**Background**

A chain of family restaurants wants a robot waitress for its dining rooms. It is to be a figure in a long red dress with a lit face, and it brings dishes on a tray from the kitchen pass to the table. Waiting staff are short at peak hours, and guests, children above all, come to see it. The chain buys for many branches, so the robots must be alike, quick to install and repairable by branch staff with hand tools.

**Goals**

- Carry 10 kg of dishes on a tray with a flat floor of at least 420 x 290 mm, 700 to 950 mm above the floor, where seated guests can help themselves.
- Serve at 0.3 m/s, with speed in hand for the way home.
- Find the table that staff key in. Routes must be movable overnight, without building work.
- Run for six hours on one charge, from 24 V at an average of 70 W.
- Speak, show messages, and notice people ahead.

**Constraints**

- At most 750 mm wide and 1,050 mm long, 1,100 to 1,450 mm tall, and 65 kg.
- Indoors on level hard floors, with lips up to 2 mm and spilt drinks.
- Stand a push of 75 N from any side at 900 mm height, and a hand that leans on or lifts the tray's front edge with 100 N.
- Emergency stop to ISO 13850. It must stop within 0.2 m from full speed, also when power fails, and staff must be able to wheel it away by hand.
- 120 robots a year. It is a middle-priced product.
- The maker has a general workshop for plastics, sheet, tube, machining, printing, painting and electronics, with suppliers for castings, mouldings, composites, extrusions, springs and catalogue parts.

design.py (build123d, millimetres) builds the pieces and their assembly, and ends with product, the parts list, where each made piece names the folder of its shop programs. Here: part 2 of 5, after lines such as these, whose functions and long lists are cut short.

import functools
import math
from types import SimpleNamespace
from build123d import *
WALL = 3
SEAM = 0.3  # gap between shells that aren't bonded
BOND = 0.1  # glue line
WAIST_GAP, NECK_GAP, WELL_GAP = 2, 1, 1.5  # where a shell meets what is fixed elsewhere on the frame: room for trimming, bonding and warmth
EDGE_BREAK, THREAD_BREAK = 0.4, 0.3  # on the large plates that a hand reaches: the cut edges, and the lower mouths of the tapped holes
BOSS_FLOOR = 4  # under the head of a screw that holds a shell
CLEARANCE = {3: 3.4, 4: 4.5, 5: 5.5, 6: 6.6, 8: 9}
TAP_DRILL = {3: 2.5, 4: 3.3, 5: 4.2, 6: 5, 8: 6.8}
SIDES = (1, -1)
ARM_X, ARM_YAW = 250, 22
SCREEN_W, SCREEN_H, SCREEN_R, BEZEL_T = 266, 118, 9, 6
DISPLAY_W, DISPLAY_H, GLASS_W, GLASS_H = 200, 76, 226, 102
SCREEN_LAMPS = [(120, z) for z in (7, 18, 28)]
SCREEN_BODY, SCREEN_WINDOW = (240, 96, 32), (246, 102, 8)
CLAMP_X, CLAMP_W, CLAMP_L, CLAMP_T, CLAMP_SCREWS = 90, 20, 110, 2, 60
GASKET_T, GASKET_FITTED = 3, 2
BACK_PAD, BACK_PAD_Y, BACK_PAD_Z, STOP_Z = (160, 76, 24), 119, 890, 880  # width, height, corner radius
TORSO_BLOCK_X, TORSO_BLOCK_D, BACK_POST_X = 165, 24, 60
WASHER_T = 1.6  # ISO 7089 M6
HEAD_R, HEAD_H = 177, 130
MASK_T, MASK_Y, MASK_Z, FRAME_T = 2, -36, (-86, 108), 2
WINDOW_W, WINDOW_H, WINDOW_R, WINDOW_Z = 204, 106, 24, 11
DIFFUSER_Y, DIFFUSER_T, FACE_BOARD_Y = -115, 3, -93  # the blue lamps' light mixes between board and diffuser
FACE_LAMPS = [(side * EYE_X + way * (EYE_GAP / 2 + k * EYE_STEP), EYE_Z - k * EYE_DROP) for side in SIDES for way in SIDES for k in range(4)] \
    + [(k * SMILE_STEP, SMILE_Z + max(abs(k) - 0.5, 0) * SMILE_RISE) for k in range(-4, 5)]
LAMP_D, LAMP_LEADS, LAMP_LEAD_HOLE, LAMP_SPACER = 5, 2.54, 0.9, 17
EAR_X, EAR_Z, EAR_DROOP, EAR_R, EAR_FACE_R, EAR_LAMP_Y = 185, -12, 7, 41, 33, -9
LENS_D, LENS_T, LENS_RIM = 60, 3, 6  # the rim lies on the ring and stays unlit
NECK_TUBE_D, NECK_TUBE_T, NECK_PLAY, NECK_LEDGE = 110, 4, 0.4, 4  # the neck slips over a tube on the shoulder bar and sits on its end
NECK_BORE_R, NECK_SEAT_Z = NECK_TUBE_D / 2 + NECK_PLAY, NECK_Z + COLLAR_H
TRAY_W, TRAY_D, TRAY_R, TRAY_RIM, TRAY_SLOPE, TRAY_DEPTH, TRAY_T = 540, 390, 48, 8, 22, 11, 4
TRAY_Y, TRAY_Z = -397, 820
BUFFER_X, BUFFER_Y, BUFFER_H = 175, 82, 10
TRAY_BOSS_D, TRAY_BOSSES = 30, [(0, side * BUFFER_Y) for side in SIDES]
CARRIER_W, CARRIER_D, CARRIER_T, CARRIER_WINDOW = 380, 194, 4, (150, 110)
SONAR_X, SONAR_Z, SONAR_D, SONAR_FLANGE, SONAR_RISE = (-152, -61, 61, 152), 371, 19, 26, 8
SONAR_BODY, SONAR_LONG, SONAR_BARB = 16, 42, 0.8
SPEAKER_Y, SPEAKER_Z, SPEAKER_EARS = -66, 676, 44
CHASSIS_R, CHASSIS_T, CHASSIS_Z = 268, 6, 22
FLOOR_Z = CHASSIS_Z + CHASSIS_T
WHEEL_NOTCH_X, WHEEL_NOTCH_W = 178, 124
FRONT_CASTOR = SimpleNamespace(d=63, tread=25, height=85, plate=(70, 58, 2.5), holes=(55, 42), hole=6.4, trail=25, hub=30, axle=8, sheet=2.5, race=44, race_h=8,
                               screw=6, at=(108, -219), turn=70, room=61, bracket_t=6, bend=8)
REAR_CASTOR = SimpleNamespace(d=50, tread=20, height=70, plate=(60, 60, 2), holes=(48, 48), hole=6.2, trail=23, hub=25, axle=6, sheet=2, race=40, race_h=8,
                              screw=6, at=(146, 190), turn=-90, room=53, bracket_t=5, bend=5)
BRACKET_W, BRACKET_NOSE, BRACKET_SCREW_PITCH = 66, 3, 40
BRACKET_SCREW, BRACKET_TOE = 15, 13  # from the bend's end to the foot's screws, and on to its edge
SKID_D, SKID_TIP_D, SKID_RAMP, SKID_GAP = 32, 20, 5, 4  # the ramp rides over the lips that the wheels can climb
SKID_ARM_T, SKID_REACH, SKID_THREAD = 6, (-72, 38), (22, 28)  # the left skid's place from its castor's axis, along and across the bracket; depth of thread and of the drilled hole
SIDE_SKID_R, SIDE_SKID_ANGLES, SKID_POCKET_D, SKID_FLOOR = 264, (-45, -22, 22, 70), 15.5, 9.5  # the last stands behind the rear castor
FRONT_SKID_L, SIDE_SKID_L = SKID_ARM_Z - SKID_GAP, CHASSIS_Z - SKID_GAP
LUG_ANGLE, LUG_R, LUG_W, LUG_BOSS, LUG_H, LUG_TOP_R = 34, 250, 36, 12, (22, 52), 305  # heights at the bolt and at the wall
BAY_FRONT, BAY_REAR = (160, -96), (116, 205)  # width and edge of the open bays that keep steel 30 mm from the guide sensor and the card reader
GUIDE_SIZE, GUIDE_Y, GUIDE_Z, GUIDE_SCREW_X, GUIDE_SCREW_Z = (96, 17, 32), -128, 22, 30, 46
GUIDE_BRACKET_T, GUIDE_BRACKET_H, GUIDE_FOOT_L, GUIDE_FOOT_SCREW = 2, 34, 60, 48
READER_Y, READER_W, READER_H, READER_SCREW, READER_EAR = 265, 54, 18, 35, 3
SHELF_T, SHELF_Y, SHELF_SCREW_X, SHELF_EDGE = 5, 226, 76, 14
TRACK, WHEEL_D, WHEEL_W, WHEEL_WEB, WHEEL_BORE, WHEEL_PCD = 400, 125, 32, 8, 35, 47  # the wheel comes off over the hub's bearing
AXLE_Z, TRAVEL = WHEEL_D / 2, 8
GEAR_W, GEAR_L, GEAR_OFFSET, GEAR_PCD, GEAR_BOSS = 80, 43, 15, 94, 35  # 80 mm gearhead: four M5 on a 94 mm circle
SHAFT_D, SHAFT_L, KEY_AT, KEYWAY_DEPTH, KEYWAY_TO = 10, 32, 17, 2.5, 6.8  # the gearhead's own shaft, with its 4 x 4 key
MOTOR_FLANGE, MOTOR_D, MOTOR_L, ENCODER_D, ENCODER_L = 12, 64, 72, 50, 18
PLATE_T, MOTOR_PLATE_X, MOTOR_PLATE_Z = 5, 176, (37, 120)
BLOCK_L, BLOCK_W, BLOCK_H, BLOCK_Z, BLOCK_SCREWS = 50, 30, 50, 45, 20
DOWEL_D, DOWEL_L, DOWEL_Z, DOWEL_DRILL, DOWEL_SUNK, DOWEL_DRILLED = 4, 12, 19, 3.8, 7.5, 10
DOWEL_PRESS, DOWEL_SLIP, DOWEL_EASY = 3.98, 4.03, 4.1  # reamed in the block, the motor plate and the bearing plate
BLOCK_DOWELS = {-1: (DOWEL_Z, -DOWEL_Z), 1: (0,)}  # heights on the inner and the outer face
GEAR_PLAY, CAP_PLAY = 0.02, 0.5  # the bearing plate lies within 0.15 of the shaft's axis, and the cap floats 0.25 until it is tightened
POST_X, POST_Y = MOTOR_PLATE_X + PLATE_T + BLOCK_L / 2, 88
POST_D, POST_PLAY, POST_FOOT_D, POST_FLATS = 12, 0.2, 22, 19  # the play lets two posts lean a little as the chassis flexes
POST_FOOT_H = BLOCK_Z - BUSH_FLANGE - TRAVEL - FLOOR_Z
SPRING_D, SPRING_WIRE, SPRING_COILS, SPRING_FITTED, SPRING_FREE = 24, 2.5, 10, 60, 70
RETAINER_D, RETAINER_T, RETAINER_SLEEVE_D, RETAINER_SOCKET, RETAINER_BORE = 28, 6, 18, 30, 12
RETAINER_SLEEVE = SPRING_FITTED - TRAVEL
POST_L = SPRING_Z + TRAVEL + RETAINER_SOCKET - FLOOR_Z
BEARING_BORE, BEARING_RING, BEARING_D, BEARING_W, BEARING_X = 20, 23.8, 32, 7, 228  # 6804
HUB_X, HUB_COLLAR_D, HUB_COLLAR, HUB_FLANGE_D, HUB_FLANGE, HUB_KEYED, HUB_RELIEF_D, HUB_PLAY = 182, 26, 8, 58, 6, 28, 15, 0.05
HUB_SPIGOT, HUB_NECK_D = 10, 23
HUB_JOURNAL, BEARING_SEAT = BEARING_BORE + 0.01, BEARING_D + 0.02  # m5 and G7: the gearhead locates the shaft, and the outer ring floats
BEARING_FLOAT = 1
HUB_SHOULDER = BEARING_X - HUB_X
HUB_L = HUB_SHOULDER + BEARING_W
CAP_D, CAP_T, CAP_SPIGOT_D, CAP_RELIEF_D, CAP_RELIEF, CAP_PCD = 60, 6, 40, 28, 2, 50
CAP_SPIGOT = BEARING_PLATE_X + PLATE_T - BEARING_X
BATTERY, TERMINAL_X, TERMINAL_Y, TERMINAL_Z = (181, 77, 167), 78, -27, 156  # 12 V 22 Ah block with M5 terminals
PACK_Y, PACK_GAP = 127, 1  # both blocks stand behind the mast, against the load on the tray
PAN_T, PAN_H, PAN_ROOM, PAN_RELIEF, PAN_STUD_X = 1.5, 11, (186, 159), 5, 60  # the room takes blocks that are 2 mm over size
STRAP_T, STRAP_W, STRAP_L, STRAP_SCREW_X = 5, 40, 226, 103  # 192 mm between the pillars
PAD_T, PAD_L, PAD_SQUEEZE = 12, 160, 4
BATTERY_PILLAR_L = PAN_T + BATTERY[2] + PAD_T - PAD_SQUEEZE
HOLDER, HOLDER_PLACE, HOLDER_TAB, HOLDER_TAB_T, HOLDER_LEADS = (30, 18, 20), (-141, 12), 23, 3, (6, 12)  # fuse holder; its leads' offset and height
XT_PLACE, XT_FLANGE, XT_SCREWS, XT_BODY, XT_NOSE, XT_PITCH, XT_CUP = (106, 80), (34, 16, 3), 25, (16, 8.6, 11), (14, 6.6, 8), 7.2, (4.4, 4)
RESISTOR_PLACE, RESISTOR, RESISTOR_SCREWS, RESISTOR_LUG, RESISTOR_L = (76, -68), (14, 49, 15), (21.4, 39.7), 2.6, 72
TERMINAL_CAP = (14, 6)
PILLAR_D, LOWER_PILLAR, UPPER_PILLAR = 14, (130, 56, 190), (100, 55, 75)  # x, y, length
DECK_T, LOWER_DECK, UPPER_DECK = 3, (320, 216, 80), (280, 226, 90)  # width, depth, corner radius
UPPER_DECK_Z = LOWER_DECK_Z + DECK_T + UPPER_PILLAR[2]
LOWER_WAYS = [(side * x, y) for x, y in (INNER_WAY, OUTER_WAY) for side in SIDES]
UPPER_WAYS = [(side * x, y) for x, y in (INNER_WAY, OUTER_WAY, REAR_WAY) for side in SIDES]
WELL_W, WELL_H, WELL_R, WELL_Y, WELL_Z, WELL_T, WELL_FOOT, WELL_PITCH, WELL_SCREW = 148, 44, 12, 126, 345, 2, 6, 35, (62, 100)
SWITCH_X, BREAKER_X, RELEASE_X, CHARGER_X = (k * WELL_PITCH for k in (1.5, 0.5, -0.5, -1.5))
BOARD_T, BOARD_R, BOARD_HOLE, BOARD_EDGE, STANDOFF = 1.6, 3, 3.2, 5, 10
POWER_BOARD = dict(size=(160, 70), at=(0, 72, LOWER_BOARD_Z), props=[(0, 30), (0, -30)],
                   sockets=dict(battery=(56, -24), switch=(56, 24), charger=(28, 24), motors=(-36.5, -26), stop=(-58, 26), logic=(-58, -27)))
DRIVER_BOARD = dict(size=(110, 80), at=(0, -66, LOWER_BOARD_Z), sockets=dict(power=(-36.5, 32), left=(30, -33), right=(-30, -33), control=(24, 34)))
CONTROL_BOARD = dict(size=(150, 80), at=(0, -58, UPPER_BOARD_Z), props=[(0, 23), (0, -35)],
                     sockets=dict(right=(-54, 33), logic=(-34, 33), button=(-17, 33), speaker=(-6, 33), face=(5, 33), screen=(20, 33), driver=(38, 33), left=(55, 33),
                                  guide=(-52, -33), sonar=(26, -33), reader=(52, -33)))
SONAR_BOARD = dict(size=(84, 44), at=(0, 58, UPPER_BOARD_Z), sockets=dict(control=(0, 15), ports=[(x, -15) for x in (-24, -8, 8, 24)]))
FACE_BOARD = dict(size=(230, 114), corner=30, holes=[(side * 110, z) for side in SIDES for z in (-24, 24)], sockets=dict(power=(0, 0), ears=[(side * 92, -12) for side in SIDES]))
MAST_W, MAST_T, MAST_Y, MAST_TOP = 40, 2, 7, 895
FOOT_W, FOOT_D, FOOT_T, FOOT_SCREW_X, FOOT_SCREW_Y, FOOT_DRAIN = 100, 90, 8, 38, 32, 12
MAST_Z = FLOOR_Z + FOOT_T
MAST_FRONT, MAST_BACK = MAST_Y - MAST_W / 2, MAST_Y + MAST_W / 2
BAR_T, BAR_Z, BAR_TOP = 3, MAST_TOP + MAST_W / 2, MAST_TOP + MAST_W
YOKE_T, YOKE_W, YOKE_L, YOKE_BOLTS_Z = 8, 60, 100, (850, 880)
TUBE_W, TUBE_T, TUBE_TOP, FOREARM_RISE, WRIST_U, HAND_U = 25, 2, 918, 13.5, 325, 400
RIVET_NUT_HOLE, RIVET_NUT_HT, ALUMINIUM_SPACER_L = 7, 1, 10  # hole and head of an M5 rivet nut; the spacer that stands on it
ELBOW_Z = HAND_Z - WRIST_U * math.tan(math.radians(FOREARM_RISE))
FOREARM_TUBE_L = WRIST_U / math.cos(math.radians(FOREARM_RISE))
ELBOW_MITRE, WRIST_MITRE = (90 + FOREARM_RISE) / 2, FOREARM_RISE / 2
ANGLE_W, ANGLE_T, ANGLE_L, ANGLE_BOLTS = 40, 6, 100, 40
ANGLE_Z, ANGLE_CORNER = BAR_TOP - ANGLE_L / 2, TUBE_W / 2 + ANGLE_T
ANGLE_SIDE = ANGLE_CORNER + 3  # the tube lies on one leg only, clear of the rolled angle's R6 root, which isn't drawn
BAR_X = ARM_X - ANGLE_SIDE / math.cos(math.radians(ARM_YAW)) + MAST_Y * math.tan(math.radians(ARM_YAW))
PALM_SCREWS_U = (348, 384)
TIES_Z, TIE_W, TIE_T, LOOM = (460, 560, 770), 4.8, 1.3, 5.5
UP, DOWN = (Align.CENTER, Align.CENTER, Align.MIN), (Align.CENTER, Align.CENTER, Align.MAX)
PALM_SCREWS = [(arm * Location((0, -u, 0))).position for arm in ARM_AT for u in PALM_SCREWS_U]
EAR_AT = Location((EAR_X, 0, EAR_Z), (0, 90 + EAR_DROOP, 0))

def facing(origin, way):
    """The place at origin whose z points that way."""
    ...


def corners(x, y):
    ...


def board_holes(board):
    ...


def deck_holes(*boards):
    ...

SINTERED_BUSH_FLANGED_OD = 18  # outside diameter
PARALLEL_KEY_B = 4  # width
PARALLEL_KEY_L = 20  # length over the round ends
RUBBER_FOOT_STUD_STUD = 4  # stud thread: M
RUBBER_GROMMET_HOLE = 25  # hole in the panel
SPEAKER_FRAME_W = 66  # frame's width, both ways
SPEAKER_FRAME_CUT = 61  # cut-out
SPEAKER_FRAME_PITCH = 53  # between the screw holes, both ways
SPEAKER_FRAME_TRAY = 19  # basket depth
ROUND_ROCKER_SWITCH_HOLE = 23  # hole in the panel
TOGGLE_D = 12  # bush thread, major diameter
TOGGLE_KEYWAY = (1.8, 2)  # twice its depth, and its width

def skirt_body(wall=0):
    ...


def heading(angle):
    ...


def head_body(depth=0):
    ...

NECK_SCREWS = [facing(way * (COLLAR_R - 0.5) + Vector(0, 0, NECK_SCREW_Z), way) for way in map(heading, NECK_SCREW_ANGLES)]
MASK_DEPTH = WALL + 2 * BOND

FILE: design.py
def make_lamp_frame():  # tunnel from the mask to the diffuser, with the face board's bosses
    with BuildPart() as frame:
        with BuildSketch(Plane.XZ.offset(-FACE_BOARD_Y)):
            with Locations((0, WINDOW_Z)):
                RectangleRounded(WINDOW_W + 4 * FRAME_T, WINDOW_H + 4 * FRAME_T, WINDOW_R + 2 * FRAME_T)
                with Locations(*board_holes(FACE_BOARD)):
                    Circle(5.5)
        extrude(amount=HEAD_R / 2)
        add(head_body(MASK_DEPTH + MASK_T + 2 * BOND), mode=Mode.INTERSECT)
        for grow, depth in ((0, HEAD_R / 2), (FRAME_T / 2 + SEAM, FACE_BOARD_Y - DIFFUSER_Y)):
            with BuildSketch(Plane.XZ.offset(-FACE_BOARD_Y)):
                with Locations((0, WINDOW_Z)):
                    RectangleRounded(WINDOW_W + 2 * grow, WINDOW_H + 2 * grow, WINDOW_R + grow)
            extrude(amount=depth, mode=Mode.SUBTRACT)
        with BuildSketch(Plane.XZ.offset(-FACE_BOARD_Y)):
            with Locations((0, WINDOW_Z)), Locations(*board_holes(FACE_BOARD)):
                Circle(1.2)
        extrude(amount=9, mode=Mode.SUBTRACT)
    return frame.part


def make_diffuser():
    with BuildPart() as diffuser:
        with BuildSketch():
            with Locations((0, WINDOW_Z)):
                RectangleRounded(WINDOW_W + FRAME_T, WINDOW_H + FRAME_T, WINDOW_R + FRAME_T / 2)
            with Locations(*FACE_LAMPS):
                Circle(LAMP_D / 2 + 0.1, mode=Mode.SUBTRACT)
        extrude(amount=DIFFUSER_T)
    return diffuser.part


def make_ear_ring():
    with BuildPart() as ring:
        with BuildSketch(Plane.XZ):
            with BuildLine():
                Polyline((EAR_R, -9), (EAR_R, -EAR_R), (0, -EAR_R), (0, 0), (EAR_FACE_R, 0))
                RadiusArc((EAR_FACE_R, 0), (EAR_R, -9), 11)
            make_face()
        revolve(axis=Axis.Z)
        add(EAR_AT.inverse() * head_body(-2 * BOND), mode=Mode.SUBTRACT)
        CounterBoreHole(LENS_D / 2 - LENS_RIM, LENS_D / 2 + BOND, LENS_T)
    return ring.part


def make_ear_lens():
    with BuildPart() as lens:
        Cylinder(LENS_D / 2, LENS_T, align=UP)
    return lens.part


def tray_body(wall, top):
    """The hollow of the tray up to top; with a wall, the tray's underside."""
    shift = wall * math.tan(math.atan2(TRAY_DEPTH, TRAY_SLOPE) / 2)
    inset = TRAY_RIM + TRAY_SLOPE - shift
    with BuildPart() as body:
        with BuildSketch(Plane.XY.offset(-TRAY_DEPTH - wall)):
            RectangleRounded(TRAY_W - 2 * inset, TRAY_D - 2 * inset, TRAY_R - inset)
        extrude(amount=TRAY_DEPTH, taper=-math.degrees(math.atan2(TRAY_SLOPE, TRAY_DEPTH)))
        with BuildSketch(Plane.XY.offset(-wall)):
            Rectangle(TRAY_W + 60, TRAY_D + 60)
        extrude(amount=top + wall)
        fillet(body.edges().group_by(Axis.Z)[0], 12 + wall)
        fillet([e for e in body.edges().filter_by_position(Axis.Z, -wall - BOND, BOND - wall) if abs(e.center().X) < TRAY_W / 2 and abs(e.center().Y) < TRAY_D / 2], 10 - wall)
    return body.part


def make_tray():
    with BuildPart() as tray:
        add(tray_body(TRAY_T, 1))
        add(tray_body(0, 2), mode=Mode.SUBTRACT)
        with BuildSketch():
            RectangleRounded(TRAY_W, TRAY_D, TRAY_R)
        extrude(amount=2 * TRAY_DEPTH, both=True, mode=Mode.INTERSECT)
    return tray.part


def make_tray_boss():  # holds the tray down, so that a dish near the rim can't tip it
    with BuildPart() as boss:
        Cylinder(TRAY_BOSS_D / 2, BUFFER_H, align=UP)
        Hole(3)  # M5 insert
    return boss.part


def make_switch_well():
    foot_z, (screw_x, screw_y) = UPPER_DECK_Z + DECK_T, WELL_SCREW
    with BuildPart() as well:
        with BuildSketch(Plane.XZ.offset(WELL_T - WELL_Y)):
            with Locations((0, WELL_Z)):
                RectangleRounded(WELL_W + 2 * WALL, WELL_H + 2 * WALL, WELL_R + WALL)
        extrude(amount=-60)
        add(skirt_body(WALL + WELL_GAP), mode=Mode.INTERSECT)
        with Locations((0, WELL_Y - WELL_T, foot_z)):
            Box(WELL_W - 2 * WELL_R, WELL_FOOT, WELL_Z - WELL_H / 2 - foot_z, align=(Align.CENTER, Align.MIN, Align.MIN))
        with BuildSketch(Plane.XY.offset(foot_z)):
            with Locations((0, screw_y - 7)):
                RectangleRounded(2 * screw_x + 14, WELL_Y - WELL_T + WELL_FOOT + 7 - screw_y, 7, align=(Align.CENTER, Align.MIN))
            with Locations((screw_x, screw_y), (-screw_x, screw_y)):
                Circle(CLEARANCE[4] / 2, mode=Mode.SUBTRACT)
        extrude(amount=WELL_FOOT)
        with BuildSketch(Plane.XZ.offset(-WELL_Y)):
            with Locations((0, WELL_Z)):
                RectangleRounded(WELL_W, WELL_H, WELL_R)
        extrude(amount=-60, mode=Mode.SUBTRACT)
        for x, hole in ((SWITCH_X, ROUND_ROCKER_SWITCH_HOLE), (BREAKER_X, 11.2), (RELEASE_X, TOGGLE_D + 0.2), (CHARGER_X, 16.2)):
            with Locations(facing((x, WELL_Y, WELL_Z), (0, 1, 0))):
                Cylinder(hole / 2, 10, mode=Mode.SUBTRACT)
        with Locations((RELEASE_X, WELL_Y, WELL_Z + TOGGLE_D / 2)):  # key in the toggle's keyway
            Box(TOGGLE_KEYWAY[1] - SEAM, WELL_T, TOGGLE_KEYWAY[0] - SEAM, align=(Align.CENTER, Align.MAX, Align.CENTER))
    return well.part


def make_speaker_box():
    depth = MAST_FRONT - RIVET_NUT_HT - SPEAKER_Y
    with BuildPart() as box:
        with BuildSketch():
            RectangleRounded(SPEAKER_FRAME_W + 2, SPEAKER_FRAME_W + 2, 7)
        extrude(amount=-9)
        Cylinder(SPEAKER_FRAME_CUT / 2 + WALL, depth, align=DOWN)
        with BuildSketch(Plane.XY.offset(-depth)):
            SlotCenterToCenter(2 * SPEAKER_EARS, 16, rotation=90)
            with GridLocations(0, 2 * SPEAKER_EARS, 1, 2):
                Circle(CLEARANCE[5] / 2, mode=Mode.SUBTRACT)
        extrude(amount=BOSS_FLOOR)
        Cylinder(SPEAKER_FRAME_CUT / 2, depth - WALL, align=DOWN, mode=Mode.SUBTRACT)
        with GridLocations(SPEAKER_FRAME_PITCH, SPEAKER_FRAME_PITCH, 2, 2):
            Hole(1.15)
        with Locations(facing((0, -SPEAKER_FRAME_CUT / 2, -SPEAKER_FRAME_TRAY - 1), (0, -1, 0))):
            Cylinder(5, 10, mode=Mode.SUBTRACT)  # for the leads
    return box.part


# Sheet and tube

def bent_strip(line, thickness, radius, width):
    """A strip along y whose middle follows the line in x and z, with that inner radius at its bends."""
    with BuildPart() as strip:
        with BuildSketch(Plane.XZ):
            with BuildLine():
                FilletPolyline(*line, radius=radius + thickness / 2)
            trace(line_width=thickness)
        extrude(amount=width / 2, both=True)
    return strip.part


def channel(half, height, thickness):
    x = half - thickness / 2
    return [(-x, height), (-x, thickness / 2), (x, thickness / 2), (x, height)]


def castor_seats(castor):
    """Where the left and the right castor's axis meets the chassis's top, with x toward the bracket's foot."""
    x, y = castor.at
    return [Location((side * x, y, FLOOR_Z), (0, 0, 90 + side * (castor.turn - 90))) for side in SIDES]


def castor_screws(castor):
    return corners(*(pitch / 2 for pitch in castor.holes))


def foot_screws(castor):
    return [(castor.room + castor.bracket_t + castor.bend + BRACKET_SCREW, side * BRACKET_SCREW_PITCH / 2) for side in SIDES]


CASTOR_FEET = [tuple((seat * Location(screw)).position)[:2] for castor in (FRONT_CASTOR, REAR_CASTOR) for seat in castor_seats(castor) for screw in foot_screws(castor)]
STRAP_SCREWS = [(side * STRAP_SCREW_X, PACK_Y) for side in SIDES]
GUIDE_FOOT_SCREWS = [(side * GUIDE_SCREW_X, GUIDE_Y + GUIDE_FOOT_SCREW) for side in SIDES]
READER_SCREWS = [(side * READER_SCREW, READER_Y) for side in SIDES]
SHELF_SCREWS = [(side * SHELF_SCREW_X, SHELF_Y) for side in SIDES]
LUG_ANGLES, JAW_ANGLES = ([side * LUG_ANGLE, side * (180 - LUG_ANGLE)] for side in (-1, 1))
LUG_SCREWS = [tuple(heading(angle) * LUG_R)[:2] for angle in LUG_ANGLES]
POSTS = [(side * POST_X, side * way * POST_Y) for side in SIDES for way in SIDES]
SIDE_SKIDS = [(side * way.X * SIDE_SKID_R, way.Y * SIDE_SKID_R) for side in SIDES for way in map(heading, SIDE_SKID_ANGLES)]
PAN_STUDS = [(side * PAN_STUD_X, PACK_Y) for side in SIDES]
CHASSIS_TAPS = {8: CASTOR_FEET, 5: SIDE_SKIDS, 4: GUIDE_FOOT_SCREWS + SHELF_SCREWS}


def make_chassis():
    with BuildPart() as chassis:
        with BuildSketch() as outline:
            Circle(CHASSIS_R)
            with Locations(*SIDE_SKIDS):
                Circle(SKID_D / 2)
            with GridLocations(2 * WHEEL_NOTCH_X + CHASSIS_R, 0, 2, 1):
                RectangleRounded(CHASSIS_R, WHEEL_NOTCH_W, 8, mode=Mode.SUBTRACT)
            for width, edge in (BAY_FRONT, BAY_REAR):
                with Locations((0, edge + math.copysign(CHASSIS_R / 2, edge))):
                    RectangleRounded(width, CHASSIS_R, 12, mode=Mode.SUBTRACT)
            for castor in (FRONT_CASTOR, REAR_CASTOR):
                with Locations(*((side * castor.at[0], castor.at[1]) for side in SIDES)):
                    Circle(castor.room, mode=Mode.SUBTRACT)
            fillet(outline.vertices().filter_by(lambda corner: abs(Vector(corner).length - CHASSIS_R) < BOND), 4)
        extrude(amount=CHASSIS_T)
        chamfer(chassis.faces().filter_by(Plane.XY).edges(), EDGE_BREAK)
        with Locations(*POSTS, *corners(FOOT_SCREW_X, FOOT_SCREW_Y)):
            Hole(CLEARANCE[8] / 2)
        with Locations(*LUG_SCREWS, *STRAP_SCREWS, *corners(*LOWER_PILLAR[:2])):
            Hole(CLEARANCE[6] / 2)
        with Locations(*PAN_STUDS):
            Hole(CLEARANCE[4] / 2)
        for size, places in CHASSIS_TAPS.items():
            with Locations(*places), Locations(Rot(180, 0, 0)):
                CounterSinkHole(size / 2, size / 2 + THREAD_BREAK, counter_sink_angle=90)
    return chassis.part


def bracket_line(castor):
    half, toe = castor.bracket_t / 2, foot_screws(castor)[0][0] + BRACKET_TOE
    leg, high = castor.room + half, castor.height - FLOOR_Z + half
    return [(-castor.plate[0] / 2 - BRACKET_NOSE, high), (leg, high), (leg, half), (toe, half)]


def castor_bracket(castor):
    with BuildPart() as bracket:
        add(bent_strip(bracket_line(castor), castor.bracket_t, castor.bend, BRACKET_W))
        for size, places in ((castor.screw, castor_screws(castor)), (8, foot_screws(castor))):
            with Locations(*places):
                Hole(CLEARANCE[size] / 2)
    return bracket.part


def make_front_castor_bracket():
    return castor_bracket(FRONT_CASTOR)


def make_rear_castor_bracket():
    return castor_bracket(REAR_CASTOR)


def make_skid_arm():  # lies on a front castor's bracket, and takes the castor's screws; the right one is the left one turned over
    with BuildPart() as arm:
        with BuildSketch():
            RectangleRounded(FRONT_CASTOR.plate[0], BRACKET_W, 6)
            with Locations(SKID_REACH):
                Circle(SKID_D / 2)
            make_hull()
        extrude(amount=SKID_ARM_T)
        with Locations(*castor_screws(FRONT_CASTOR)):
            Hole(FRONT_CASTOR.screw / 2)
        with Locations(SKID_REACH):
            Hole(CLEARANCE[8] / 2)
    return arm.part


GUIDE_LINE = [(GUIDE_BRACKET_T / 2, GUIDE_BRACKET_H), (GUIDE_BRACKET_T / 2, GUIDE_BRACKET_T / 2), (GUIDE_FOOT_L, GUIDE_BRACKET_T / 2)]
GUIDE_SLOT = 11


def make_sensor_bracket():  # aluminium, so that it leaves the tape's field alone
    with BuildPart() as bracket:
        add(bent_strip(GUIDE_LINE, GUIDE_BRACKET_T, GUIDE_BRACKET_T, GUIDE_SIZE[0]))
        with Locations(*((GUIDE_FOOT_SCREW, side * GUIDE_SCREW_X) for side in SIDES)):
            Hole(CLEARANCE[4] / 2)
        with BuildSketch(Plane.YZ):
            with Locations(*((side * GUIDE_SCREW_X, GUIDE_SCREW_Z - FLOOR_Z) for side in SIDES)):
                SlotOverall(GUIDE_SLOT, CLEARANCE[4], rotation=90)
        extrude(amount=GUIDE_BRACKET_T, mode=Mode.SUBTRACT)
    return bracket.part


def make_reader_shelf():  # plastic, so that the card reader's coil works through it
    with BuildPart() as shelf:
        with BuildSketch():
            with Locations((0, SHELF_Y)):
                SlotCenterToCenter(2 * SHELF_SCREW_X, 2 * SHELF_EDGE)
            with Locations((0, READER_Y + READER_W / 2)):
                RectangleRounded(2 * (READER_SCREW + SHELF_EDGE), READER_Y + READER_W / 2 - SHELF_Y, SHELF_EDGE, align=(Align.CENTER, Align.MAX))
        extrude(amount=SHELF_T)
        with Locations(*SHELF_SCREWS, *READER_SCREWS):
            Hole(CLEARANCE[4] / 2)
    return shelf.part


PAN_LINES = [channel(room / 2 + PAN_T, PAN_H, PAN_T) for room in PAN_ROOM]  # across and along the robot
PAN_LIPS = [room - 2 * PAN_RELIEF for room in PAN_ROOM[::-1]]


def make_battery_pan():  # its four lips box the blocks in, and its floor is flat, so that the front block slides back to the rear one's place
    with BuildPart() as pan:
        for line, lip, turn in zip(PAN_LINES, PAN_LIPS, (0, 90)):
            add(bent_strip(line, PAN_T, PAN_T, lip), rotation=(0, 0, turn))
        with GridLocations(2 * PAN_STUD_X, 0, 2, 1):
            Hole(2)
    return pan.part


def make_battery_strap():  # presses on both batteries along their joint
    with BuildPart() as strap:
        with BuildSketch():
            RectangleRounded(STRAP_L, STRAP_W, 8)
        extrude(amount=STRAP_T)
        with GridLocations(2 * STRAP_SCREW_X, 0, 2, 1):
            Hole(CLEARANCE[6] / 2)
    return strap.part


def make_battery_pad():
    with BuildPart() as pad:
        with BuildSketch():
            RectangleRounded(PAD_L, STRAP_W - 2, 2)
        extrude(amount=PAD_T)
    return pad.part


GEAR_BOLTS = [(x, GEAR_OFFSET + y) for x, y in corners(*[GEAR_PCD / 2 * math.sqrt(0.5)] * 2)]
BLOCK_BOLTS = [(x, BLOCK_Z + BLOCK_H / 2 - AXLE_Z + y) for x, y in corners(POST_Y, BLOCK_SCREWS / 2)]
PLATE_DOWELS = {face: [(side * POST_Y, BLOCK_Z + BLOCK_H / 2 - AXLE_Z + z) for side in SIDES for z in heights] for face, heights in BLOCK_DOWELS.items()}
CAP_BOLTS = [(CAP_PCD / 2 * math.cos(math.radians(a)), CAP_PCD / 2 * math.sin(math.radians(a))) for a in (90, 210, 330)]
WHEEL_BOLTS = corners(*[WHEEL_PCD / 2 * math.sqrt(0.5)] * 2)


def carrier_outline():
    with BuildSketch() as outline:
        with Locations((0, BLOCK_Z + BLOCK_H / 2 - AXLE_Z)):
            RectangleRounded(2 * POST_Y + BLOCK_W, BLOCK_H, 4)
        with Locations(*BLOCK_BOLTS):
            Circle(CLEARANCE[6] / 2, mode=Mode.SUBTRACT)
    return outline.sketch


def make_motor_plate():
    with BuildPart() as plate:
        with BuildSketch():
            add(carrier_outline())
            with Locations((0, MOTOR_PLATE_Z[0] - AXLE_Z)):
                RectangleRounded(GEAR_W + 8, MOTOR_PLATE_Z[1] - MOTOR_PLATE_Z[0], 6, align=(Align.CENTER, Align.MIN))
        extrude(amount=PLATE_T)
        Hole(GEAR_BOSS / 2)
        chamfer(plate.edges().filter_by(GeomType.CIRCLE).group_by(Axis.Z)[0].sort_by(SortBy.RADIUS)[-1], EDGE)
        with Locations(*PLATE_DOWELS[-1]):
            Hole(DOWEL_SLIP / 2)
        with Locations(*GEAR_BOLTS):
            Hole(2.5)
    return plate.part


def make_bearing_plate():
    with BuildPart() as plate:
        with BuildSketch():
            add(carrier_outline())
            Circle(CAP_D / 2 + 1)
        extrude(amount=PLATE_T)
        with Locations((0, 0, PLATE_T)):
            CounterSinkHole((CAP_SPIGOT_D + CAP_PLAY) / 2, (CAP_SPIGOT_D + CAP_PLAY) / 2 + EDGE, counter_sink_angle=90)
        with Locations(*PLATE_DOWELS[1]):
            Hole(DOWEL_EASY / 2)
        with Locations(*CAP_BOLTS):
            Hole(2)
    return plate.part


def make_guide_block():
    with BuildPart() as block:
        Box(BLOCK_L, BLOCK_W, BLOCK_H)
        Hole(SINTERED_BUSH_FLANGED_OD / 2)
        chamfer(block.edges().filter_by(GeomType.CIRCLE), 0.5)
        with Locations(*(facing((0, 0, side * BLOCK_SCREWS / 2), (1, 0, 0)) for side in SIDES)):
            Hole(3)
        for face, heights in BLOCK_DOWELS.items():
            with Locations(*(facing((face * BLOCK_L / 2, 0, z), (face, 0, 0)) for z in heights)):
                Cylinder(DOWEL_PRESS / 2, DOWEL_SUNK, align=DOWN, mode=Mode.SUBTRACT)
                Cylinder(DOWEL_DRILL / 2, DOWEL_DRILLED, align=DOWN, mode=Mode.SUBTRACT)
    return block.part


def make_neck_bracket():
    with BuildPart() as bracket:
        with BuildSketch(Plane.XY.offset(BAR_TOP)):
            Circle(NECK_TUBE_D / 2)
            Circle(NECK_TUBE_D / 2 - NECK_TUBE_T, mode=Mode.SUBTRACT)
        extrude(amount=NECK_SEAT_Z - BAR_TOP)
        with Locations(*NECK_SCREWS):
            Cylinder(2.5, NECK_TUBE_D / 2, mode=Mode.SUBTRACT)
    return bracket.part


def deck(outline, ways, holes, taps):
    with BuildPart() as plate:
        with BuildSketch():
            RectangleRounded(*outline)
            with Locations((0, MAST_Y)):
                RectangleRounded(MAST_W + 5, MAST_W + 5, 4, mode=Mode.SUBTRACT)
        extrude(amount=DECK_T)
        with Locations(*ways):
            Hole(RUBBER_GROMMET_HOLE / 2)
        for size, places in holes.items():
            with Locations(*places):
                Hole(CLEARANCE[size] / 2)
        for size, places in taps.items():
            with Locations(*places):
                Hole(size / 2)
    return plate.part


WELL_SCREWS = [(side * WELL_SCREW[0], WELL_SCREW[1]) for side in SIDES]
XT_PLACES, RESISTOR_PLACES = ([(side * x, y) for side in SIDES] for x, y in (XT_PLACE, RESISTOR_PLACE))
XT_HOLES = [(x, y + end * XT_SCREWS / 2) for x, y in XT_PLACES for end in SIDES]
RESISTOR_LUGS = [(end * RESISTOR_SCREWS[0] / 2, end * RESISTOR_SCREWS[1] / 2) for end in SIDES]
RESISTOR_HOLES = [(x + u, y + v) for x, y in RESISTOR_PLACES for u, v in RESISTOR_LUGS]
HOLDER_HOLES = [(HOLDER_PLACE[0], HOLDER_PLACE[1] + end * HOLDER_TAB) for end in SIDES]
LOWER_DECK_TAPS = {3: deck_holes(POWER_BOARD, DRIVER_BOARD) + XT_HOLES + RESISTOR_HOLES, 4: HOLDER_HOLES}
UPPER_DECK_TAPS = {3: deck_holes(CONTROL_BOARD, SONAR_BOARD)}


def make_lower_deck():  # also the brake resistors' heat sink
    with BuildPart() as plate:
        add(deck(LOWER_DECK, LOWER_WAYS, {6: corners(*LOWER_PILLAR[:2]) + corners(*UPPER_PILLAR[:2])}, LOWER_DECK_TAPS))
        with BuildSketch():
            with Locations(*XT_PLACES):
                RectangleRounded(XT_BODY[0] + 2 * SEAM, XT_BODY[1] + 2 * SEAM, 1, rotation=90)
        extrude(amount=DECK_T, mode=Mode.SUBTRACT)
    return plate.part


def make_upper_deck():
    return deck(UPPER_DECK, UPPER_WAYS, {6: corners(*UPPER_PILLAR[:2]), 4: WELL_SCREWS}, UPPER_DECK_TAPS)


def make_mast_foot():
    with BuildPart() as foot:
        with BuildSketch():
            RectangleRounded(FOOT_W, FOOT_D, 8)
        extrude(amount=FOOT_T)
        with Locations((0, MAST_Y)):
            Hole(FOOT_DRAIN / 2)
        with Locations(*corners(FOOT_SCREW_X, FOOT_SCREW_Y)):
            Hole(4)
    return foot.part


def square_tube(width, wall, start, end, start_mitre=0, end_mitre=0):
    """Along z; a mitre leans its end by that angle, further along z at +y."""
    with BuildPart() as tube:
        with BuildSketch(Plane.XY.offset(start - width)):
            RectangleRounded(width, width, 2 * wall)
            RectangleRounded(width - 2 * wall, width - 2 * wall, wall, mode=Mode.SUBTRACT)
        extrude(amount=end - start + 2 * width)
        split(bisect_by=Plane(Location((0, 0, start), (start_mitre, 0, 0))))
        split(bisect_by=Plane(Location((0, 0, end), (end_mitre, 0, 0))), keep=Keep.BOTTOM)
    return tube.part


def drilled(tube, wall, holes):
    """Each hole goes through one wall: a point on the face and the way out, and its diameter."""
    with BuildPart() as part:
        add(tube)
        for place, d in holes:
            with Locations(facing(*place)):
                Cylinder(d / 2, 3 * wall, mode=Mode.SUBTRACT)
    return part.part


def on_face(width, side, z):
    return (0, side * width / 2, z), (0, side, 0)


def screwed_wall(width, side, z, size):
    """A screw's head passes the opposite wall and bears inside this one, so that it can't crush the tube."""
    return [(on_face(width, side, z), CLEARANCE[size]), (on_face(width, -side, z), HEAD_WAY[size])]


HEAD_WAY = {5: 10, 6: 12, 8: 14}
SPEAKER_SCREWS_Z = [SPEAKER_Z + side * SPEAKER_EARS for side in SIDES]
SHOULDER_BOLTS_Z = [ANGLE_Z + side * ANGLE_BOLTS / 2 for side in SIDES]
MAST_HOLES = [*((on_face(MAST_W, -1, z), RIVET_NUT_HOLE) for z in SPEAKER_SCREWS_Z), *(hole for z in YOKE_BOLTS_Z for hole in screwed_wall(MAST_W, 1, z, 8))]
BAR_HOLES = [hole for side in SIDES for hole in screwed_wall(MAST_W, -1, side * TORSO_BLOCK_X, 5) + screwed_wall(MAST_W, 1, side * BACK_POST_X, 6)]
UPPER_ARM_HOLES = [hole for z in SHOULDER_BOLTS_Z for hole in screwed_wall(TUBE_W, -1, z, 6)]
HAND_HOLES = [(on_face(TUBE_W, 1, u), RIVET_NUT_HOLE) for u in PALM_SCREWS_U]


def make_mast():
    return drilled(square_tube(MAST_W, MAST_T, MAST_Z, MAST_TOP), MAST_T, MAST_HOLES)

def make_shoulder_bar():
    return drilled(square_tube(MAST_W, BAR_T, -BAR_X, BAR_X, -ARM_YAW, ARM_YAW), BAR_T, BAR_HOLES)


def make_upper_arm_tube():
    return drilled(square_tube(TUBE_W, TUBE_T, ELBOW_Z, TUBE_TOP, -ELBOW_MITRE), TUBE_T, UPPER_ARM_HOLES)


def make_forearm_tube():
    return square_tube(TUBE_W, TUBE_T, 0, FOREARM_TUBE_L, ELBOW_MITRE, WRIST_MITRE)


def make_hand_tube():
    return drilled(square_tube(TUBE_W, TUBE_T, WRIST_U, HAND_U, -WRIST_MITRE), TUBE_T, HAND_HOLES)


def make_yoke_plate():
    with BuildPart() as plate:
        with BuildSketch():
            with Locations((0, BAR_TOP - 5)):
                RectangleRounded(YOKE_W, YOKE_L - 5, 5, align=(Align.CENTER, Align.MAX))
        extrude(amount=YOKE_T)
        with Locations(*((0, z) for z in YOKE_BOLTS_Z)):
            Hole(CLEARANCE[8] / 2)
    return plate.part


def make_arm_seat():
    with BuildPart() as angle:
        with BuildSketch():
            Rectangle(ANGLE_W, ANGLE_T, align=Align.MIN)
            Rectangle(ANGLE_T, ANGLE_W, align=Align.MIN)
        extrude(amount=ANGLE_L / 2, both=True)
        with Locations(*(facing((ANGLE_SIDE, 0, side * ANGLE_BOLTS / 2), (0, -1, 0)) for side in SIDES)):
            Hole(3)
    return angle.part


def make_tray_carrier():
    with BuildPart() as carrier:
        with BuildSketch():
            RectangleRounded(CARRIER_W, CARRIER_D, 15)
            RectangleRounded(*CARRIER_WINDOW, 25, mode=Mode.SUBTRACT)
        extrude(amount=CARRIER_T)
        chamfer(carrier.faces().filter_by(Plane.XY).edges(), EDGE_BREAK)
        with Locations(*((p.X, p.Y - TRAY_Y) for p in PALM_SCREWS), *TRAY_BOSSES):
            Hole(CLEARANCE[5] / 2)
        with Locations(*corners(BUFFER_X, BUFFER_Y)):
            Hole(CLEARANCE[RUBBER_FOOT_STUD_STUD] / 2)
    return carrier.part


def make_screen_gasket():  # takes up the scatter of the chest's wall, and keeps spills out
    with BuildPart() as gasket:
        with BuildSketch():
            RectangleRounded(SCREEN_W - 2, SCREEN_H - 2, SCREEN_R - 1)
            RectangleRounded(*SCREEN_WINDOW, mode=Mode.SUBTRACT)
        extrude(amount=GASKET_T)
    return gasket.part


CLAMP_BACK = SCREEN_BODY[2] + CLAMP_T
CLAMP_LINE = channel(CLAMP_L / 2, CLAMP_BACK - GASKET_FITTED - WALL, CLAMP_T)


def make_screen_clamp():  # its legs press the chest's wall against the gasket
    with BuildPart() as clamp:
        add(bent_strip(CLAMP_LINE, CLAMP_T, CLAMP_T, CLAMP_W))
        with GridLocations(CLAMP_SCREWS, 0, 2, 1):
            Hole(CLEARANCE[4] / 2)
    return clamp.part


# Turned pieces

EDGE = 0.5  # lead-in chamfer
TAPPED = {6: (14, 19), 8: (14, 20)}  # depth of thread and of the drilled hole


def tapped_end(size, depths=None):
    """A blind thread that runs down from z = 0, with the drill's point."""
    thread, depth = depths or TAPPED[size]
    core = TAP_DRILL[size] / 2
    with BuildPart() as hole:
        with BuildSketch(Plane.XZ):
            Polygon((0, 0), (size / 2, 0), (size / 2, -thread), (core, -thread), (core, -depth), (0, -depth - core * math.tan(math.radians(31))), align=None)
        revolve(axis=Axis.Z)
    return hole.part


def make_post():
    with BuildPart() as post:
        Cylinder(POST_FOOT_D / 2, POST_FOOT_H, align=UP)
        Cylinder((POST_D - POST_PLAY) / 2, POST_L, align=UP)
        chamfer(post.edges().group_by(Axis.Z)[-1], EDGE)
        Box(POST_FLATS, 2 * POST_FOOT_D, POST_L, align=UP, mode=Mode.INTERSECT)  # spanner flats
        add([Location((0, 0, POST_L)) * tapped_end(6), Location((0, 0, 0), (180, 0, 0)) * tapped_end(8)], mode=Mode.SUBTRACT)
    return post.part


def make_spring_retainer():  # its sleeve guides the spring and ends the wheel's upward travel
    with BuildPart() as retainer:
        Cylinder(RETAINER_SLEEVE_D / 2, RETAINER_SLEEVE, align=UP)
        with Locations((0, 0, RETAINER_SLEEVE)):
            Cylinder(RETAINER_D / 2, RETAINER_T, align=UP)
        Cylinder(RETAINER_BORE / 2, RETAINER_SOCKET, align=UP, mode=Mode.SUBTRACT)
        rims = retainer.edges().filter_by(GeomType.CIRCLE).group_by(Axis.Z)
        chamfer(rims[0] + rims[-1], EDGE)
        Hole(CLEARANCE[6] / 2)
    return retainer.part


def make_spring():
    with BuildPart() as spring:
        Cylinder(SPRING_D / 2, SPRING_FITTED, align=UP)
        Hole(SPRING_D / 2 - SPRING_WIRE)
    return spring.part


def pillar(length):
    with BuildPart() as bar:
        Cylinder(PILLAR_D / 2, length, align=UP)
        chamfer(bar.edges().filter_by(GeomType.CIRCLE), EDGE)
        add([Location((0, 0, length)) * tapped_end(6), Location((0, 0, 0), (180, 0, 0)) * tapped_end(6)], mode=Mode.SUBTRACT)
    return bar.part


def make_lower_pillar():
    return pillar(LOWER_PILLAR[2])


def make_upper_pillar():
    return pillar(UPPER_PILLAR[2])


def make_battery_pillar():
    return pillar(BATTERY_PILLAR_L)


BACK_POST_L = BACK_PAD_Y - WALL - MAST_BACK


def make_back_post():
    return pillar(BACK_POST_L)


def skid(length):
    """Hangs down from z = 0."""
    with BuildPart() as body:
        with BuildSketch(Plane.XZ):
            Polygon((0, 0), (0, -length), (SKID_TIP_D / 2, -length), (SKID_D / 2, SKID_RAMP - length), (SKID_D / 2, 0), align=None)
        revolve(axis=Axis.Z)
    return body.part


def make_front_skid():
    with BuildPart() as foot:
        add(skid(FRONT_SKID_L))
        chamfer(foot.edges().group_by(Axis.Z)[-1], EDGE)
        add(tapped_end(8, SKID_THREAD), mode=Mode.SUBTRACT)
    return foot.part


def make_side_skid():
    with BuildPart() as foot:
        add(skid(SIDE_SKID_L))
        with Locations(facing((0, 0, -SIDE_SKID_L), (0, 0, -1))):
            CounterBoreHole(CLEARANCE[5] / 2, SKID_POCKET_D / 2, SIDE_SKID_L - SKID_FLOOR)
    return foot.part


def make_wheel_hub():
    with BuildPart() as hub:
        Cylinder(HUB_COLLAR_D / 2, HUB_COLLAR, align=UP)
        with Locations((0, 0, HUB_COLLAR)):
            Cylinder(HUB_FLANGE_D / 2, HUB_FLANGE, align=UP)
        with Locations((0, 0, HUB_COLLAR + HUB_FLANGE)):
            Cylinder((WHEEL_BORE - HUB_PLAY) / 2, HUB_SPIGOT, align=UP)
        Cylinder(HUB_NECK_D / 2, HUB_SHOULDER, align=UP)
        Cylinder(HUB_JOURNAL / 2, HUB_L, align=UP)
        Hole(SHAFT_D / 2)
        rims = hub.edges().filter_by(GeomType.CIRCLE).group_by(Axis.Z)
        chamfer([*rims[0], *(rims[k].sort_by(SortBy.RADIUS)[-1] for k in (-1, -3))], EDGE)
        with Locations((0, 0, HUB_KEYED)):
            Cylinder(HUB_RELIEF_D / 2, HUB_L, align=UP, mode=Mode.SUBTRACT)
        Box(KEYWAY_TO, PARALLEL_KEY_B, HUB_KEYED, align=(Align.MIN, Align.CENTER, Align.MIN), mode=Mode.SUBTRACT)
        with Locations(facing((0, 0, HUB_COLLAR / 2), (1, 0, 0))):
            Cylinder(2, HUB_COLLAR_D, align=UP, mode=Mode.SUBTRACT)  # set screw on the key
        with Locations(*WHEEL_BOLTS):
            Hole(2.5)
    return hub.part


def make_bearing_cap():
    with BuildPart() as cap:
        Cylinder(CAP_SPIGOT_D / 2, CAP_SPIGOT, align=UP)
        with Locations((0, 0, CAP_SPIGOT)):
            Cylinder(CAP_D / 2, CAP_T, align=UP)
        Cylinder(BEARING_SEAT / 2, BEARING_W + BEARING_FLOAT, align=UP, mode=Mode.SUBTRACT)
        rims = cap.edges().filter_by(GeomType.CIRCLE).group_by(Axis.Z)
        chamfer(rims[0] + rims[-1], EDGE)
        Cylinder(CAP_RELIEF_D / 2, BEARING_W + CAP_RELIEF, align=UP, mode=Mode.SUBTRACT)
        with Locations(*CAP_BOLTS):
            Hole(CLEARANCE[4] / 2)
    return cap.part


# Circuit boards

def bare_board(board):
    with BuildPart() as plate:
        with BuildSketch():
            RectangleRounded(*board["size"], board.get("corner", BOARD_R))
        extrude(amount=BOARD_T)
        with Locations(*board_holes(board)):
            Hole(BOARD_HOLE / 2)
    return plate.part


def make_power_board():
    return bare_board(POWER_BOARD)


def make_driver_board():
    return bare_board(DRIVER_BOARD)


def make_control_board():
    return bare_board(CONTROL_BOARD)


def make_sonar_board():
    return bare_board(SONAR_BOARD)


BOARD_LAMPS = [(x, z - WINDOW_Z) for x, z in FACE_LAMPS]


def make_face_board():  # a little larger than the window, and centred on it
    with BuildPart() as board:
        add(bare_board(FACE_BOARD))
        with Locations(*BOARD_LAMPS), GridLocations(0, LAMP_LEADS, 1, 2):
            Hole(LAMP_LEAD_HOLE / 2)
    return board.part


# Bought units

def make_gearhead():
    with BuildPart() as gearhead:
        with BuildSketch():
            with Locations((0, GEAR_OFFSET)):
                RectangleRounded(GEAR_W, GEAR_W, 6)
            with Locations(*GEAR_BOLTS):
                Circle(CLEARANCE[5] / 2, mode=Mode.SUBTRACT)
        extrude(amount=-GEAR_L)
        Cylinder((GEAR_BOSS - GEAR_PLAY) / 2, 3, align=UP)
        Cylinder(SHAFT_D / 2 + 0.05, SHAFT_L, mode=Mode.SUBTRACT)
    return gearhead.part


def make_motor():
    with BuildPart() as motor:
        with BuildSketch(Plane.XY.offset(-GEAR_L)):
            with Locations((0, GEAR_OFFSET)):
                RectangleRounded(GEAR_W, GEAR_W, 6)
            with Locations(*GEAR_BOLTS):
                Circle(CLEARANCE[5] / 2, mode=Mode.SUBTRACT)
        extrude(amount=-MOTOR_FLANGE)
        with Locations((0, GEAR_OFFSET, -GEAR_L - MOTOR_FLANGE)):
            Cylinder(MOTOR_D / 2, MOTOR_L, align=DOWN)
        fillet(motor.edges().group_by(Axis.Z)[0], 3)
        with Locations(facing((0, GEAR_OFFSET, 12 - GEAR_L - MOTOR_FLANGE - MOTOR_L), (1, 0, 0))):
            Cylinder(6, MOTOR_D + 6)  # brush caps
    return motor.part


def make_encoder():
    with BuildPart() as encoder:
        with Locations((0, GEAR_OFFSET, -GEAR_L - MOTOR_FLANGE - MOTOR_L)):
            Cylinder(ENCODER_D / 2, ENCODER_L, align=DOWN)
        fillet(encoder.edges().group_by(Axis.Z)[0], 2)
    return encoder.part


def make_output_shaft():
    with BuildPart() as shaft:
        with Locations((0, 0, SHAFT_L)):
            Cylinder(SHAFT_D / 2 - 0.015, 1.5 * SHAFT_L, align=DOWN)
        chamfer(shaft.edges().group_by(Axis.Z)[-1], EDGE)
        with BuildSketch(Plane.YZ.offset(SHAFT_D / 2 - KEYWAY_DEPTH)):
            with Locations((0, KEY_AT)):
                SlotOverall(PARALLEL_KEY_L, PARALLEL_KEY_B - 0.02, rotation=90)  # P9
        extrude(amount=SHAFT_D, mode=Mode.SUBTRACT)
    return shaft.part


def make_wheel_centre():
    with BuildPart() as centre:
        Cylinder(WHEEL_D / 2 - 10, WHEEL_W)
        Cylinder(WHEEL_D / 2 - 15, WHEEL_W, mode=Mode.SUBTRACT)
        Cylinder(WHEEL_D / 2 - 15, WHEEL_WEB)
        Hole(WHEEL_BORE / 2)
        with Locations(*WHEEL_BOLTS):
            Hole(CLEARANCE[5] / 2)
        with PolarLocations(36, 8):
            Hole(7)
    return centre.part


def make_tyre():
    with BuildPart() as tyre:
        Cylinder(WHEEL_D / 2, WHEEL_W)
        fillet(tyre.edges().filter_by(GeomType.CIRCLE), 5)
        Hole(WHEEL_D / 2 - 10)
    return tyre.part


def make_bearing_ring(bore, outside):
    with BuildPart() as ring:
        Cylinder(outside / 2, BEARING_W, align=UP)
        Hole(bore / 2)
    return ring.part


TERMINALS = [(side * TERMINAL_X, TERMINAL_Y, TERMINAL_Z) for side in SIDES]  # plus, minus


def make_battery():
    with BuildPart() as battery:
        Box(*BATTERY, align=UP)
        fillet(battery.edges().filter_by(Axis.Z), 3)
        with Locations(*((x, y - 2, z - 2) for x, y, z in TERMINALS)):
            Box(28, 26, 20, align=UP, mode=Mode.SUBTRACT)
        with Locations(*TERMINALS):
            Cylinder(6, 2, align=DOWN)
            Hole(2.5, 10)
    return battery.part


def make_ring_terminal():
    with BuildPart() as terminal:
        with BuildSketch():
            Circle(4.75)
            Rectangle(5, 9, align=(Align.CENTER, Align.MAX))
            Circle(2.65, mode=Mode.SUBTRACT)
        extrude(amount=1)
        with Locations(facing((0, -8, 3), (0, -1, 0))):
            Cylinder(3.2, 12, align=UP)
    return terminal.part


def make_terminal_cap():
    flats, head, *_ = HEXAGONS[5]
    with BuildPart() as cap:
        Cylinder(TERMINAL_CAP[0] / 2, TERMINAL_CAP[1], align=UP)
        fillet(cap.edges().group_by(Axis.Z)[-1], 2)
        with BuildSketch():
            RegularPolygon(flats / 2, 6, major_radius=False)
        extrude(amount=head, mode=Mode.SUBTRACT)
    return cap.part


def make_fuse_holder():  # the fuse pulls out under its lid
    with BuildPart() as holder:
        Box(*HOLDER, align=UP)
        fillet(holder.edges().group_by(Axis.Z)[-1], 3)
        with BuildSketch():
            SlotCenterToCenter(2 * HOLDER_TAB, 12)
            with GridLocations(2 * HOLDER_TAB, 0, 2, 1):
                Circle(CLEARANCE[4] / 2, mode=Mode.SUBTRACT)
        extrude(amount=HOLDER_TAB_T)
    return holder.part


def keyed(length, width, _):
    """An XT60's outline: two cut corners let it in one way only."""
    with BuildSketch() as outline:
        Rectangle(length, width)
        chamfer(outline.vertices().group_by(Axis.X)[0], width / 4)
        fillet(outline.vertices().group_by(Axis.X)[-1], 0.8)
    return outline.sketch


def make_battery_socket():
    with BuildPart() as socket:
        with BuildSketch():
            SlotOverall(*XT_FLANGE[:2])
            with GridLocations(XT_SCREWS, 0, 2, 1):
                Circle(CLEARANCE[3] / 2, mode=Mode.SUBTRACT)
        extrude(amount=XT_FLANGE[2])
        extrude(keyed(*XT_BODY), amount=-XT_BODY[2])
        extrude(Plane.XY.offset(-XT_BODY[2]) * keyed(*XT_NOSE), amount=XT_NOSE[2], mode=Mode.SUBTRACT)
        with Locations((0, 0, XT_FLANGE[2])), GridLocations(XT_PITCH, 0, 2, 1):
            Cylinder(XT_CUP[0] / 2, XT_CUP[1], align=UP)
    return socket.part


def make_battery_plug():
    with BuildPart() as plug:
        extrude(keyed(*XT_NOSE), amount=XT_NOSE[2])
        extrude(keyed(*XT_BODY), amount=-XT_NOSE[2])
        with Locations((0, 0, -XT_NOSE[2])), GridLocations(XT_PITCH, 0, 2, 1):
            Cylinder(XT_CUP[0] / 2, XT_CUP[1], align=DOWN)
    return plug.part


def make_brake_resistor():
    width, length, height = RESISTOR
    with BuildPart() as resistor:
        with BuildSketch(Plane.XZ):
            Rectangle(width, height, align=(Align.CENTER, Align.MIN))
            with Locations((0, height)), GridLocations(3, 0, 4, 1):
                Rectangle(1.4, 3, mode=Mode.SUBTRACT)  # fins
        extrude(amount=length / 2, both=True)
        with BuildSketch():
            with Locations(*((x / 2, y) for x, y in RESISTOR_LUGS)):
                RectangleRounded(RESISTOR_SCREWS[0] / 2 + 8, length - RESISTOR_SCREWS[1], 1)
            with Locations(*RESISTOR_LUGS):
                Circle(BOARD_HOLE / 2, mode=Mode.SUBTRACT)
        extrude(amount=RESISTOR_LUG)
        with Locations(facing((0, 0, height / 2), (0, 1, 0))):
            Cylinder(1.2, RESISTOR_L)
    return resistor.part


def make_guide_sensor():
    with BuildPart() as sensor:
        Box(*GUIDE_SIZE, align=(Align.CENTER, Align.MIN, Align.MIN))
        chamfer(sensor.edges().filter_by(Axis.Z), 1)
        with Locations(*(facing((side * GUIDE_SCREW_X, 0, GUIDE_SCREW_Z - GUIDE_Z), (0, -1, 0)) for side in SIDES)):
            Hole(2, 9)
    return sensor.part


def make_card_reader():
    with BuildPart() as reader:
        with BuildSketch():
            RectangleRounded(READER_W, READER_W, 4)
        extrude(amount=READER_H)
        with BuildSketch():
            SlotCenterToCenter(2 * READER_SCREW, 12)
            with GridLocations(2 * READER_SCREW, 0, 2, 1):
                Circle(CLEARANCE[4] / 2, mode=Mode.SUBTRACT)
        extrude(amount=READER_EAR)
    return reader.part


def make_sonar():
    with BuildPart() as sonar:
        with Locations((0, 0, SONAR_RISE)):
            Cylinder(SONAR_BODY / 2, SONAR_RISE + SONAR_LONG, align=DOWN)
        chamfer(sonar.edges().filter_by(GeomType.CIRCLE), 1)
    return sonar.part


def make_sonar_sleeve():  # its barb springs out behind the skirt's wall
    bore, neck, flange, barb_z = SONAR_BODY / 2, SONAR_D / 2, SONAR_FLANGE / 2, -WALL - 0.5
    with BuildPart() as sleeve:
        with BuildSketch(Plane.XZ):
            Polygon((bore, SONAR_RISE), (bore, barb_z - 5), (neck - 0.5, barb_z - 5), (neck + SONAR_BARB, barb_z), (neck, barb_z), (neck, 0), (flange, 0), (flange, 2), (flange - 3, SONAR_RISE), align=None)
        revolve(axis=Axis.Z)
    return sleeve.part


CLAMP_HOLES = corners(CLAMP_X, CLAMP_SCREWS / 2)


def make_screen_case():
    with BuildPart() as case:
        with BuildSketch():
            RectangleRounded(SCREEN_W, SCREEN_H, SCREEN_R)
        extrude(amount=BEZEL_T)
        chamfer(case.edges().group_by(Axis.Z)[-1], 1.5)
        with BuildSketch():
            RectangleRounded(*SCREEN_BODY[:2], 3)
        extrude(amount=-SCREEN_BODY[2])
        with Locations((0, 0, BEZEL_T)):
            Box(GLASS_W, GLASS_H, 1, align=DOWN, mode=Mode.SUBTRACT)
            Box(DISPLAY_W, DISPLAY_H, 3, align=DOWN, mode=Mode.SUBTRACT)
            with Locations(*SCREEN_LAMPS):
                Box(6, 2, 1, align=DOWN, mode=Mode.SUBTRACT)
        with Locations(*(facing((x, y, -SCREEN_BODY[2]), (0, 0, -1)) for x, y in CLAMP_HOLES)):
            Hole(2, 9)
    return case.part


def make_screen_display():
    with BuildPart() as display:
        with Locations((0, 0, BEZEL_T - 1)):
            Box(DISPLAY_W, DISPLAY_H, 2, align=DOWN)
    return display.part


def make_screen_lamp():
    with BuildPart() as lamp:
        with Locations((0, 0, BEZEL_T)):
            Box(6, 2, 1, align=DOWN)
    return lamp.part


def make_lamp(spacer=0):
    with BuildPart() as lamp:
        Cylinder(LAMP_D / 2, spacer + 8.6, align=UP)
        fillet(lamp.edges().group_by(Axis.Z)[-1], 2.3)
        with Locations((0, 0, spacer)):
            Cylinder(2.9, 1, align=UP)
        with GridLocations(0, LAMP_LEADS, 1, 2):
            Cylinder(0.3, 3, align=DOWN)
    return lamp.part


def make_breaker():
    with BuildPart() as breaker:
        with Locations((0, 0, -WELL_T)):
            Box(14, 29, 30, align=DOWN)
            Cylinder(5.5, 11, align=UP)
            Cylinder(3.5, 15, align=UP)
        with Locations(*((0, side * 8, -WELL_T - 30) for side in SIDES)):
            Box(6.3, 0.8, 8, align=DOWN)
    return breaker.part


def make_breaker_nut():
    with BuildPart() as nut:
        with BuildSketch():
            RegularPolygon(7, 6, major_radius=False)
            Circle(5.5, mode=Mode.SUBTRACT)
        extrude(amount=2.5)
    return nut.part


def make_cable_tie():  # round the mast and its loom
    with BuildPart() as tie:
        with BuildSketch():
            RectangleRounded(MAST_W + 2 * LOOM + 2 * TIE_T, MAST_W + 2 * TIE_T, LOOM + TIE_T)
            with Locations((10, MAST_W / 2 + 3)):
                Rectangle(8, 6)
            RectangleRounded(MAST_W + 2 * LOOM, MAST_W, LOOM, mode=Mode.SUBTRACT)
        extrude(amount=TIE_W)
    return tie.part


# Standard parts

CAP_HEADS = {4: (7, 4, 3), 5: (8.5, 5, 4), 6: (10, 6, 5), 8: (13, 8, 6)}  # ISO 4762: diameter, height, key
BUTTON_HEADS = {3: (5.7, 1.65, 2), 4: (7.6, 2.2, 2.5), 5: (9.5, 2.75, 3), 6: (10.5, 3.3, 4), 8: (14, 4.4, 5)}  # ISO 7380
HEXAGONS = {4: (7, 2.8, 3.2, 5), 5: (8, 3.5, 4.7, 6.2), 6: (10, 4, 5.2, 7), 8: (13, 5.3, 6.8, 9.2)}  # across flats; heights of ISO 4017 head, ISO 4032 nut and ISO 10511 lock nut


@functools.cache
def make_screw(size, length, button=False):
    across, height, key = (BUTTON_HEADS if button else CAP_HEADS)[size]
    with BuildPart() as screw:
        with BuildSketch(Plane.XZ):
            with BuildLine():
                rim, crown = ((across / 2, 0.15 * height), (0.62 * key, height)) if button else ((across / 2, 0.9 * height), (0.45 * across, height))
                Polyline(crown, (0, height), (0, -length), (0.39 * size, -length), (size / 2, 0.11 * size - length), (size / 2, 0), (across / 2, 0), rim)
                RadiusArc(rim, crown, -0.6 * across)
            make_face()
        revolve(axis=Axis.Z)
        with BuildSketch(Plane.XY.offset(height)):
            RegularPolygon(key / 2, 6, major_radius=False)
        extrude(amount=-0.55 * height, mode=Mode.SUBTRACT)
    return screw.part


def make_tapping_screw():  # 2.9 x 9.5
    with BuildPart() as screw:
        with BuildSketch(Plane.XZ):
            Polygon((0, 2.4), (0, -9.5), (0.3, -9.5), (1.45, -7.2), (1.45, 0), (2.75, 0), (2.75, 1.4), (1.8, 2.4), align=None)
        revolve(axis=Axis.Z)
        with Locations((0, 0, 2.4)):
            Box(3, 0.7, 1.3, align=DOWN, mode=Mode.SUBTRACT)
            Box(0.7, 3, 1.3, align=DOWN, mode=Mode.SUBTRACT)
    return screw.part


def make_set_screw():  # ISO 4026 M4 x 6
    with BuildPart() as screw:
        Cylinder(2, 6, align=DOWN)
        chamfer(screw.edges().group_by(Axis.Z)[0], 0.45)
        with BuildSketch():
            RegularPolygon(1, 6, major_radius=False)
        extrude(amount=-2.3, mode=Mode.SUBTRACT)
    return screw.part


def make_bolt(size, length):
    flats, height, *_ = HEXAGONS[size]
    with BuildPart() as bolt:
        with BuildSketch():
            RegularPolygon(flats / 2, 6, major_radius=False)
        extrude(amount=height)
        Cylinder(size / 2, length, align=DOWN)
        chamfer(bolt.edges().group_by(Axis.Z)[0], 0.6)
    return bolt.part


def make_nut(size):
    flats, _, height, with_collar = HEXAGONS[size]
    with BuildPart() as nut:
        with BuildSketch():
            RegularPolygon(flats / 2, 6, major_radius=False)
        extrude(amount=height)
        Cylinder(0.46 * flats, with_collar, align=UP)
        Hole(size / 2)
    return nut.part


def make_dowel():  # ISO 2338
    with BuildPart() as dowel:
        Cylinder(DOWEL_D / 2, DOWEL_L, align=UP)
        chamfer(dowel.edges().filter_by(GeomType.CIRCLE), 0.4)
    return dowel.part


def make_stud():  # M4 x 15, self-clinching, its head flush in the sheet
    with BuildPart() as stud:
        Cylinder(2, 15, align=UP)
        chamfer(stud.edges().group_by(Axis.Z)[-1], 0.45)
    return stud.part


def make_washer(outside=12, bore=6.4, thickness=WASHER_T):  # ISO 7089 M6, if no sizes are given
    with BuildPart() as washer:
        Cylinder(outside / 2, thickness, align=UP)
        Hole(bore / 2)
    return washer.part


def make_insert(size, length):
    with BuildPart() as insert:
        Cylinder((size + 1) / 2, length, align=DOWN)
        Hole(size / 2)
    return insert.part


# Catalogue units

def make_castor_plate(castor):
    length, width, t = castor.plate
    with BuildPart() as plate:
        Box(length, width, t, align=DOWN)
        fillet(plate.edges().filter_by(Axis.Z), 2.5 * t)
        with Locations(*castor_screws(castor)):
            Hole(castor.hole / 2)
        with Locations(under(z=-t)):  # upper ball race
            Cone(0.36 * castor.race, 0.46 * castor.race, 0.45 * castor.race_h, align=UP)
        floor = t + castor.race_h + castor.sheet
        Cylinder(castor.axle / 2 + 1, floor + 0.2, align=DOWN)  # king pin, riveted under the fork
        with Locations(under(z=-floor - 0.2)):
            Cone(0.8 * castor.axle + 1, 0.6 * castor.axle, 0.3 * castor.axle, align=UP)
        Cylinder(0.8 * castor.axle, t, mode=Mode.SUBTRACT)  # the pin's head lies sunk in the plate
    return plate.part


def castor_axle(castor):
    return Location((-castor.trail, 0, castor.d / 2 - castor.height), (90, 0, 0))
